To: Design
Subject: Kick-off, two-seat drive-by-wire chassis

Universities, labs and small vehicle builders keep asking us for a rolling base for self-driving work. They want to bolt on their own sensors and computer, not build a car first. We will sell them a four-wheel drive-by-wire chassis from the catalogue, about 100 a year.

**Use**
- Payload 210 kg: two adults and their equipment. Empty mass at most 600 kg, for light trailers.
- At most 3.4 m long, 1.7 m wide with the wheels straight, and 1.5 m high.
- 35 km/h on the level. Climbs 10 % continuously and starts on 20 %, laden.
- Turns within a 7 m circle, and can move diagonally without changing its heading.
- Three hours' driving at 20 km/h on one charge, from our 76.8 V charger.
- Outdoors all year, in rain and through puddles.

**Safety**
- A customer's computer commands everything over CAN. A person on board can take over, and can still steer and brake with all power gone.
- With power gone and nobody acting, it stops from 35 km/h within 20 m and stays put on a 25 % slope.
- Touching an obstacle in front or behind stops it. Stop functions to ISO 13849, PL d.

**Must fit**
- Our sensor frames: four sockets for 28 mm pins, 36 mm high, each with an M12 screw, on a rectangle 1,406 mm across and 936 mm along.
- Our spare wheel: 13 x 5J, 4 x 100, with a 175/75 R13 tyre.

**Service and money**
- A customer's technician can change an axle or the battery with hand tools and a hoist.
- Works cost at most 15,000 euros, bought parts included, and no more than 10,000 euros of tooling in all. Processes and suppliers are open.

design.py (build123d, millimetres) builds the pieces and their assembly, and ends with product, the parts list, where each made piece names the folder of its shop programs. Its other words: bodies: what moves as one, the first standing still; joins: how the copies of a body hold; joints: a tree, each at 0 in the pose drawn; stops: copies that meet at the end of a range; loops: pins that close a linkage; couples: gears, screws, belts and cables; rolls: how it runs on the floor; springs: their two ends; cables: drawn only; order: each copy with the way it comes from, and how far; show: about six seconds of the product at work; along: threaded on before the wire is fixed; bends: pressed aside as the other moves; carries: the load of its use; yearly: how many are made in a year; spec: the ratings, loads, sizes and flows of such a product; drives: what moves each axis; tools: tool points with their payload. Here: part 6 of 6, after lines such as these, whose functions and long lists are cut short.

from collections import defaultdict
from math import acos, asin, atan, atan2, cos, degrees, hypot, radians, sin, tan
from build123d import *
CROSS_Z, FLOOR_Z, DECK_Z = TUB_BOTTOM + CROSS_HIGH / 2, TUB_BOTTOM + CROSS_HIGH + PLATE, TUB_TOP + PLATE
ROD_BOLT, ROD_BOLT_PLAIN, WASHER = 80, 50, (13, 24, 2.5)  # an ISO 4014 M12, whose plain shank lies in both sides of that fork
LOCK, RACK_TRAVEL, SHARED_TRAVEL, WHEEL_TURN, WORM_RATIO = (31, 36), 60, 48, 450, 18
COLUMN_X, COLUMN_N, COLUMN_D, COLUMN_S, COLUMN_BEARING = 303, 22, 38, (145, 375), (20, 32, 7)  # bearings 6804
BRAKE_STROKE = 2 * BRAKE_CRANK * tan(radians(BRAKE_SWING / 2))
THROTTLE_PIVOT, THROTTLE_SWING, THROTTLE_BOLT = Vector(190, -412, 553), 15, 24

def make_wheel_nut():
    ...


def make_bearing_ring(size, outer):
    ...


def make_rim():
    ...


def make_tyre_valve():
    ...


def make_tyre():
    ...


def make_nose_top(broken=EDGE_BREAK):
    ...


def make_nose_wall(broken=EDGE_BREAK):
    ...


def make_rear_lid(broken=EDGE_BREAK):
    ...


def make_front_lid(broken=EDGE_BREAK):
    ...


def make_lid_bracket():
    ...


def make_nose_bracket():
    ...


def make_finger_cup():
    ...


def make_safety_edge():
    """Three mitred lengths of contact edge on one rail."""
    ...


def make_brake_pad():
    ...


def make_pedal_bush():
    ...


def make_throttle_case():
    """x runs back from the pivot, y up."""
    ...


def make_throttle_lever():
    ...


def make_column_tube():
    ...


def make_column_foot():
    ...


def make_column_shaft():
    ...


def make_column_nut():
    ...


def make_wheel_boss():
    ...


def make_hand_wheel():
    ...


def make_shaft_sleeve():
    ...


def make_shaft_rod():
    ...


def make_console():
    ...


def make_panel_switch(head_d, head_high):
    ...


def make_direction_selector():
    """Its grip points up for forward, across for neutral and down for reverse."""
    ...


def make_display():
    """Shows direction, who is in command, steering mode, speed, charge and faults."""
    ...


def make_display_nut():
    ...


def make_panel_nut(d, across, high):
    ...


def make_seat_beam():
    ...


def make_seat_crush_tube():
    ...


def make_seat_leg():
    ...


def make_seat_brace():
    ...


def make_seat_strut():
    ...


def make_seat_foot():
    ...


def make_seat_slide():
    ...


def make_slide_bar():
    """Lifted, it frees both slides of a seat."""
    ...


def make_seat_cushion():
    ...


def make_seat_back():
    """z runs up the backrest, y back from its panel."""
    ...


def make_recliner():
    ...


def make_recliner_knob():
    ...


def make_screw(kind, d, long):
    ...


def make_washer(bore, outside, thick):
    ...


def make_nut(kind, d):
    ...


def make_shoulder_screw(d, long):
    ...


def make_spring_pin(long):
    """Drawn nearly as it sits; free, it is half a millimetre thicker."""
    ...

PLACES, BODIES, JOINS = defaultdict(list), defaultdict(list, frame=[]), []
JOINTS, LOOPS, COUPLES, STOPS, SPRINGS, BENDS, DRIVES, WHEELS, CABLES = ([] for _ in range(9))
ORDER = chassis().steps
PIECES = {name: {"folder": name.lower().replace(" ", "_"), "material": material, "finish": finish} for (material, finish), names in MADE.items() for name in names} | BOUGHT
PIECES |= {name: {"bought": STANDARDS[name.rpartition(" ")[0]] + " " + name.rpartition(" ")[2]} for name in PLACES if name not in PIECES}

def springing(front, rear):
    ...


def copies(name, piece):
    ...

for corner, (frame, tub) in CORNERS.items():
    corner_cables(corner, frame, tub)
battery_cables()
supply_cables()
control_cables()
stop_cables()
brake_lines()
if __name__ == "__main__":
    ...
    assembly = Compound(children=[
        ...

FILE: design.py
        *copies("Brake pad", make_brake_pad()),  # Brake pad
        *copies("Pedal bush", make_pedal_bush()),  # Pedal bush
        *copies("Shoulder screw 10x40", make_shoulder_screw(10, 40)),  # Shoulder screw 10x40
        *copies("Shoulder screw 8x16", make_shoulder_screw(8, 16)),  # Shoulder screw 8x16
        *copies("Accelerator case", make_throttle_case()),  # Accelerator case
        *copies("Accelerator lever", make_throttle_lever()),  # Accelerator lever
        *copies("Console", make_console()),  # Console
        *copies("Stop button", make_panel_switch(40, 26)),  # Stop button
        *copies("Key switch", make_panel_switch(22, 14)),  # Key switch
        *copies("Mode button", make_panel_switch(20, 10)),  # Mode button
        *copies("Steering button", make_panel_switch(20, 10)),  # Steering button
        *copies("Reset button", make_panel_switch(22, 8)),  # Reset button
        *copies("Direction selector", make_direction_selector()),  # Direction selector
        *copies("Display", make_display()),  # Display
        *copies("Display nut", make_display_nut()),  # Display nut
        *copies("Host socket", make_panel_switch(24, 9)),  # Host socket
        *copies("Panel nut", make_panel_nut(22, 27, 4)),  # Panel nut
        *copies("Nose top", make_nose_top()),  # Nose top
        *copies("Nose wall", make_nose_wall()),  # Nose wall
        *copies("Nose bracket", make_nose_bracket()),  # Nose bracket
        *copies("Finger cup", make_finger_cup()),  # Finger cup
        *copies("Safety edge", make_safety_edge()),  # Safety edge
        *copies("Front lid", make_front_lid()),  # Front lid
        *copies("Lid bracket", make_lid_bracket()),  # Lid bracket
        *copies("Rear lid", make_rear_lid()),  # Rear lid
        *copies("Shaft sleeve", make_shaft_sleeve()),  # Shaft sleeve
        *copies("Shaft rod", make_shaft_rod()),  # Shaft rod
        *copies("Column tube", make_column_tube()),  # Column tube
        *copies("Column foot", make_column_foot()),  # Column foot
        *copies("Column bearing outer ring", make_bearing_ring(COLUMN_BEARING, outer=True)),  # Column bearing outer ring
        *copies("Column bearing inner ring", make_bearing_ring(COLUMN_BEARING, outer=False)),  # Column bearing inner ring
        *copies("Column shaft", make_column_shaft()),  # Column shaft
        *copies("Column nut", make_column_nut()),  # Column nut
        *copies("Wheel boss", make_wheel_boss()),  # Wheel boss
        *copies("Spring pin 5x36", make_spring_pin(36)),  # Spring pin 5x36
        *copies("Hand wheel", make_hand_wheel()),  # Hand wheel
        *copies("Seat beam", make_seat_beam()),  # Seat beam
        *copies("Seat crush tube", make_seat_crush_tube()),  # Seat crush tube
        *copies("Seat leg", make_seat_leg()),  # Seat leg
        *copies("Seat brace", make_seat_brace()),  # Seat brace
        *copies("Seat foot", make_seat_foot()),  # Seat foot
        *copies("Seat strut", make_seat_strut()),  # Seat strut
        *copies("Seat cushion", make_seat_cushion()),  # Seat cushion
        *copies("Seat back", make_seat_back()),  # Seat back
        *copies("Recliner knob", make_recliner_knob()),  # Recliner knob
        *copies("Recliner", make_recliner()),  # Recliner
        *copies("Seat slide", make_seat_slide()),  # Seat slide
        *copies("Slide bar", make_slide_bar()),  # Slide bar
        *copies("Rim", make_rim()),  # Rim
        *copies("Tyre", make_tyre()),  # Tyre
        *copies("Tyre valve", make_tyre_valve()),  # Tyre valve
        *copies("Wheel nut", make_wheel_nut()),  # Wheel nut
        *copies("Bolt M10x50", make_screw("Bolt", 10, 50)),  # Bolt M10x50
        *copies("Rod bolt", make_screw("Bolt", 12, ROD_BOLT)),  # Rod bolt
        *copies("Washer M12", make_washer(*WASHER)),  # Washer M12
        *copies("Bolt M12x75", make_screw("Bolt", 12, 75)),  # Bolt M12x75
        *copies("Bolt M8x16", make_screw("Bolt", 8, 16)),  # Bolt M8x16
        *copies("Bolt M8x20", make_screw("Bolt", 8, 20)),  # Bolt M8x20
        *copies("Bolt M8x90", make_screw("Bolt", 8, 90)),  # Bolt M8x90
        *copies("Button screw M10x25", make_screw("Button screw", 10, 25)),  # Button screw M10x25
        *copies("Button screw M5x10", make_screw("Button screw", 5, 10)),  # Button screw M5x10
        *copies("Button screw M5x12", make_screw("Button screw", 5, 12)),  # Button screw M5x12
        *copies("Button screw M5x16", make_screw("Button screw", 5, 16)),  # Button screw M5x16
        *copies("Button screw M5x8", make_screw("Button screw", 5, 8)),  # Button screw M5x8
        *copies("Button screw M6x12", make_screw("Button screw", 6, 12)),  # Button screw M6x12
        *copies("Button screw M6x20", make_screw("Button screw", 6, 20)),  # Button screw M6x20
        *copies("Button screw M8x20", make_screw("Button screw", 8, 20)),  # Button screw M8x20
        *copies("Cap screw M4x12", make_screw("Cap screw", 4, 12)),  # Cap screw M4x12
        *copies("Cap screw M4x8", make_screw("Cap screw", 4, 8)),  # Cap screw M4x8
        *copies("Cap screw M5x14", make_screw("Cap screw", 5, 14)),  # Cap screw M5x14
        *copies("Cap screw M6x16", make_screw("Cap screw", 6, 16)),  # Cap screw M6x16
        *copies("Cap screw M8x25", make_screw("Cap screw", 8, 25)),  # Cap screw M8x25
        *copies("Lock nut M10", make_nut("Lock nut", 10)),  # Lock nut M10
        *copies("Lock nut M12", make_nut("Lock nut", 12)),  # Lock nut M12
        *copies("Lock nut M6", make_nut("Lock nut", 6)),  # Lock nut M6
        *copies("Lock nut M8", make_nut("Lock nut", 8)),  # Lock nut M8
        *copies("Tapping screw 2.9x9.5", make_screw("Tapping screw", 2.9, 9.5)),  # Tapping screw 2.9x9.5
        *copies("Thin nut M12", make_nut("Thin nut", 12)),  # Thin nut M12
    ])

product = {
    "name": "Four-wheel drive-by-wire chassis",
    "yearly": 100,
    "pieces": PIECES,
    "bodies": BODIES,
    "joins": JOINS,
    "joints": JOINTS,
    "loops": LOOPS,
    "couples": COUPLES,
    "stops": STOPS,
    "springs": SPRINGS,
    "bends": BENDS,
    "drives": DRIVES,
    "cables": CABLES,
    "rolls": {"along": [0, -1, 0], "wheels": WHEELS},
    "tools": [{"on": "Floor-1", "at": [0, 0, FLOOR_Z], "payload_kg": 210}],  # two people and their equipment, taken at the middle of the floor
    "carries": [{"on": ["Seat cushion-1", "Seat cushion-2"], "newtons": 2060}],
    "order": ORDER,
    "show": [
        {"move": {"roll": 900, "accelerator": THROTTLE_SWING}, "seconds": 1.3},
        {"move": {"roll": 1200, "accelerator": 0, "brake": BRAKE_STROKE, **springing(6, 0.8)}, "seconds": 0.7},
        {"move": {"brake": 0, "front rack": RACK_TRAVEL - 2, **springing(2.3, 0.8)}, "seconds": 1},
        {"move": {"front rack": SHARED_TRAVEL, "rear rack": SHARED_TRAVEL, **springing(1.5, 1.5)}, "seconds": 0.9},
        {"move": {"front rack": -SHARED_TRAVEL}, "seconds": 1.7},
        {"move": {"front rack": 0, "rear rack": 0, **springing(0.8, 6)}, "seconds": 0.9},
        {"move": {"roll": 0, **springing(0, 0)}, "seconds": 1.3},
    ],
    "spec": {"grams": 490000, "size": [3020, 1530, 1360], "volts": 76.8},  # the mass is an estimate
}
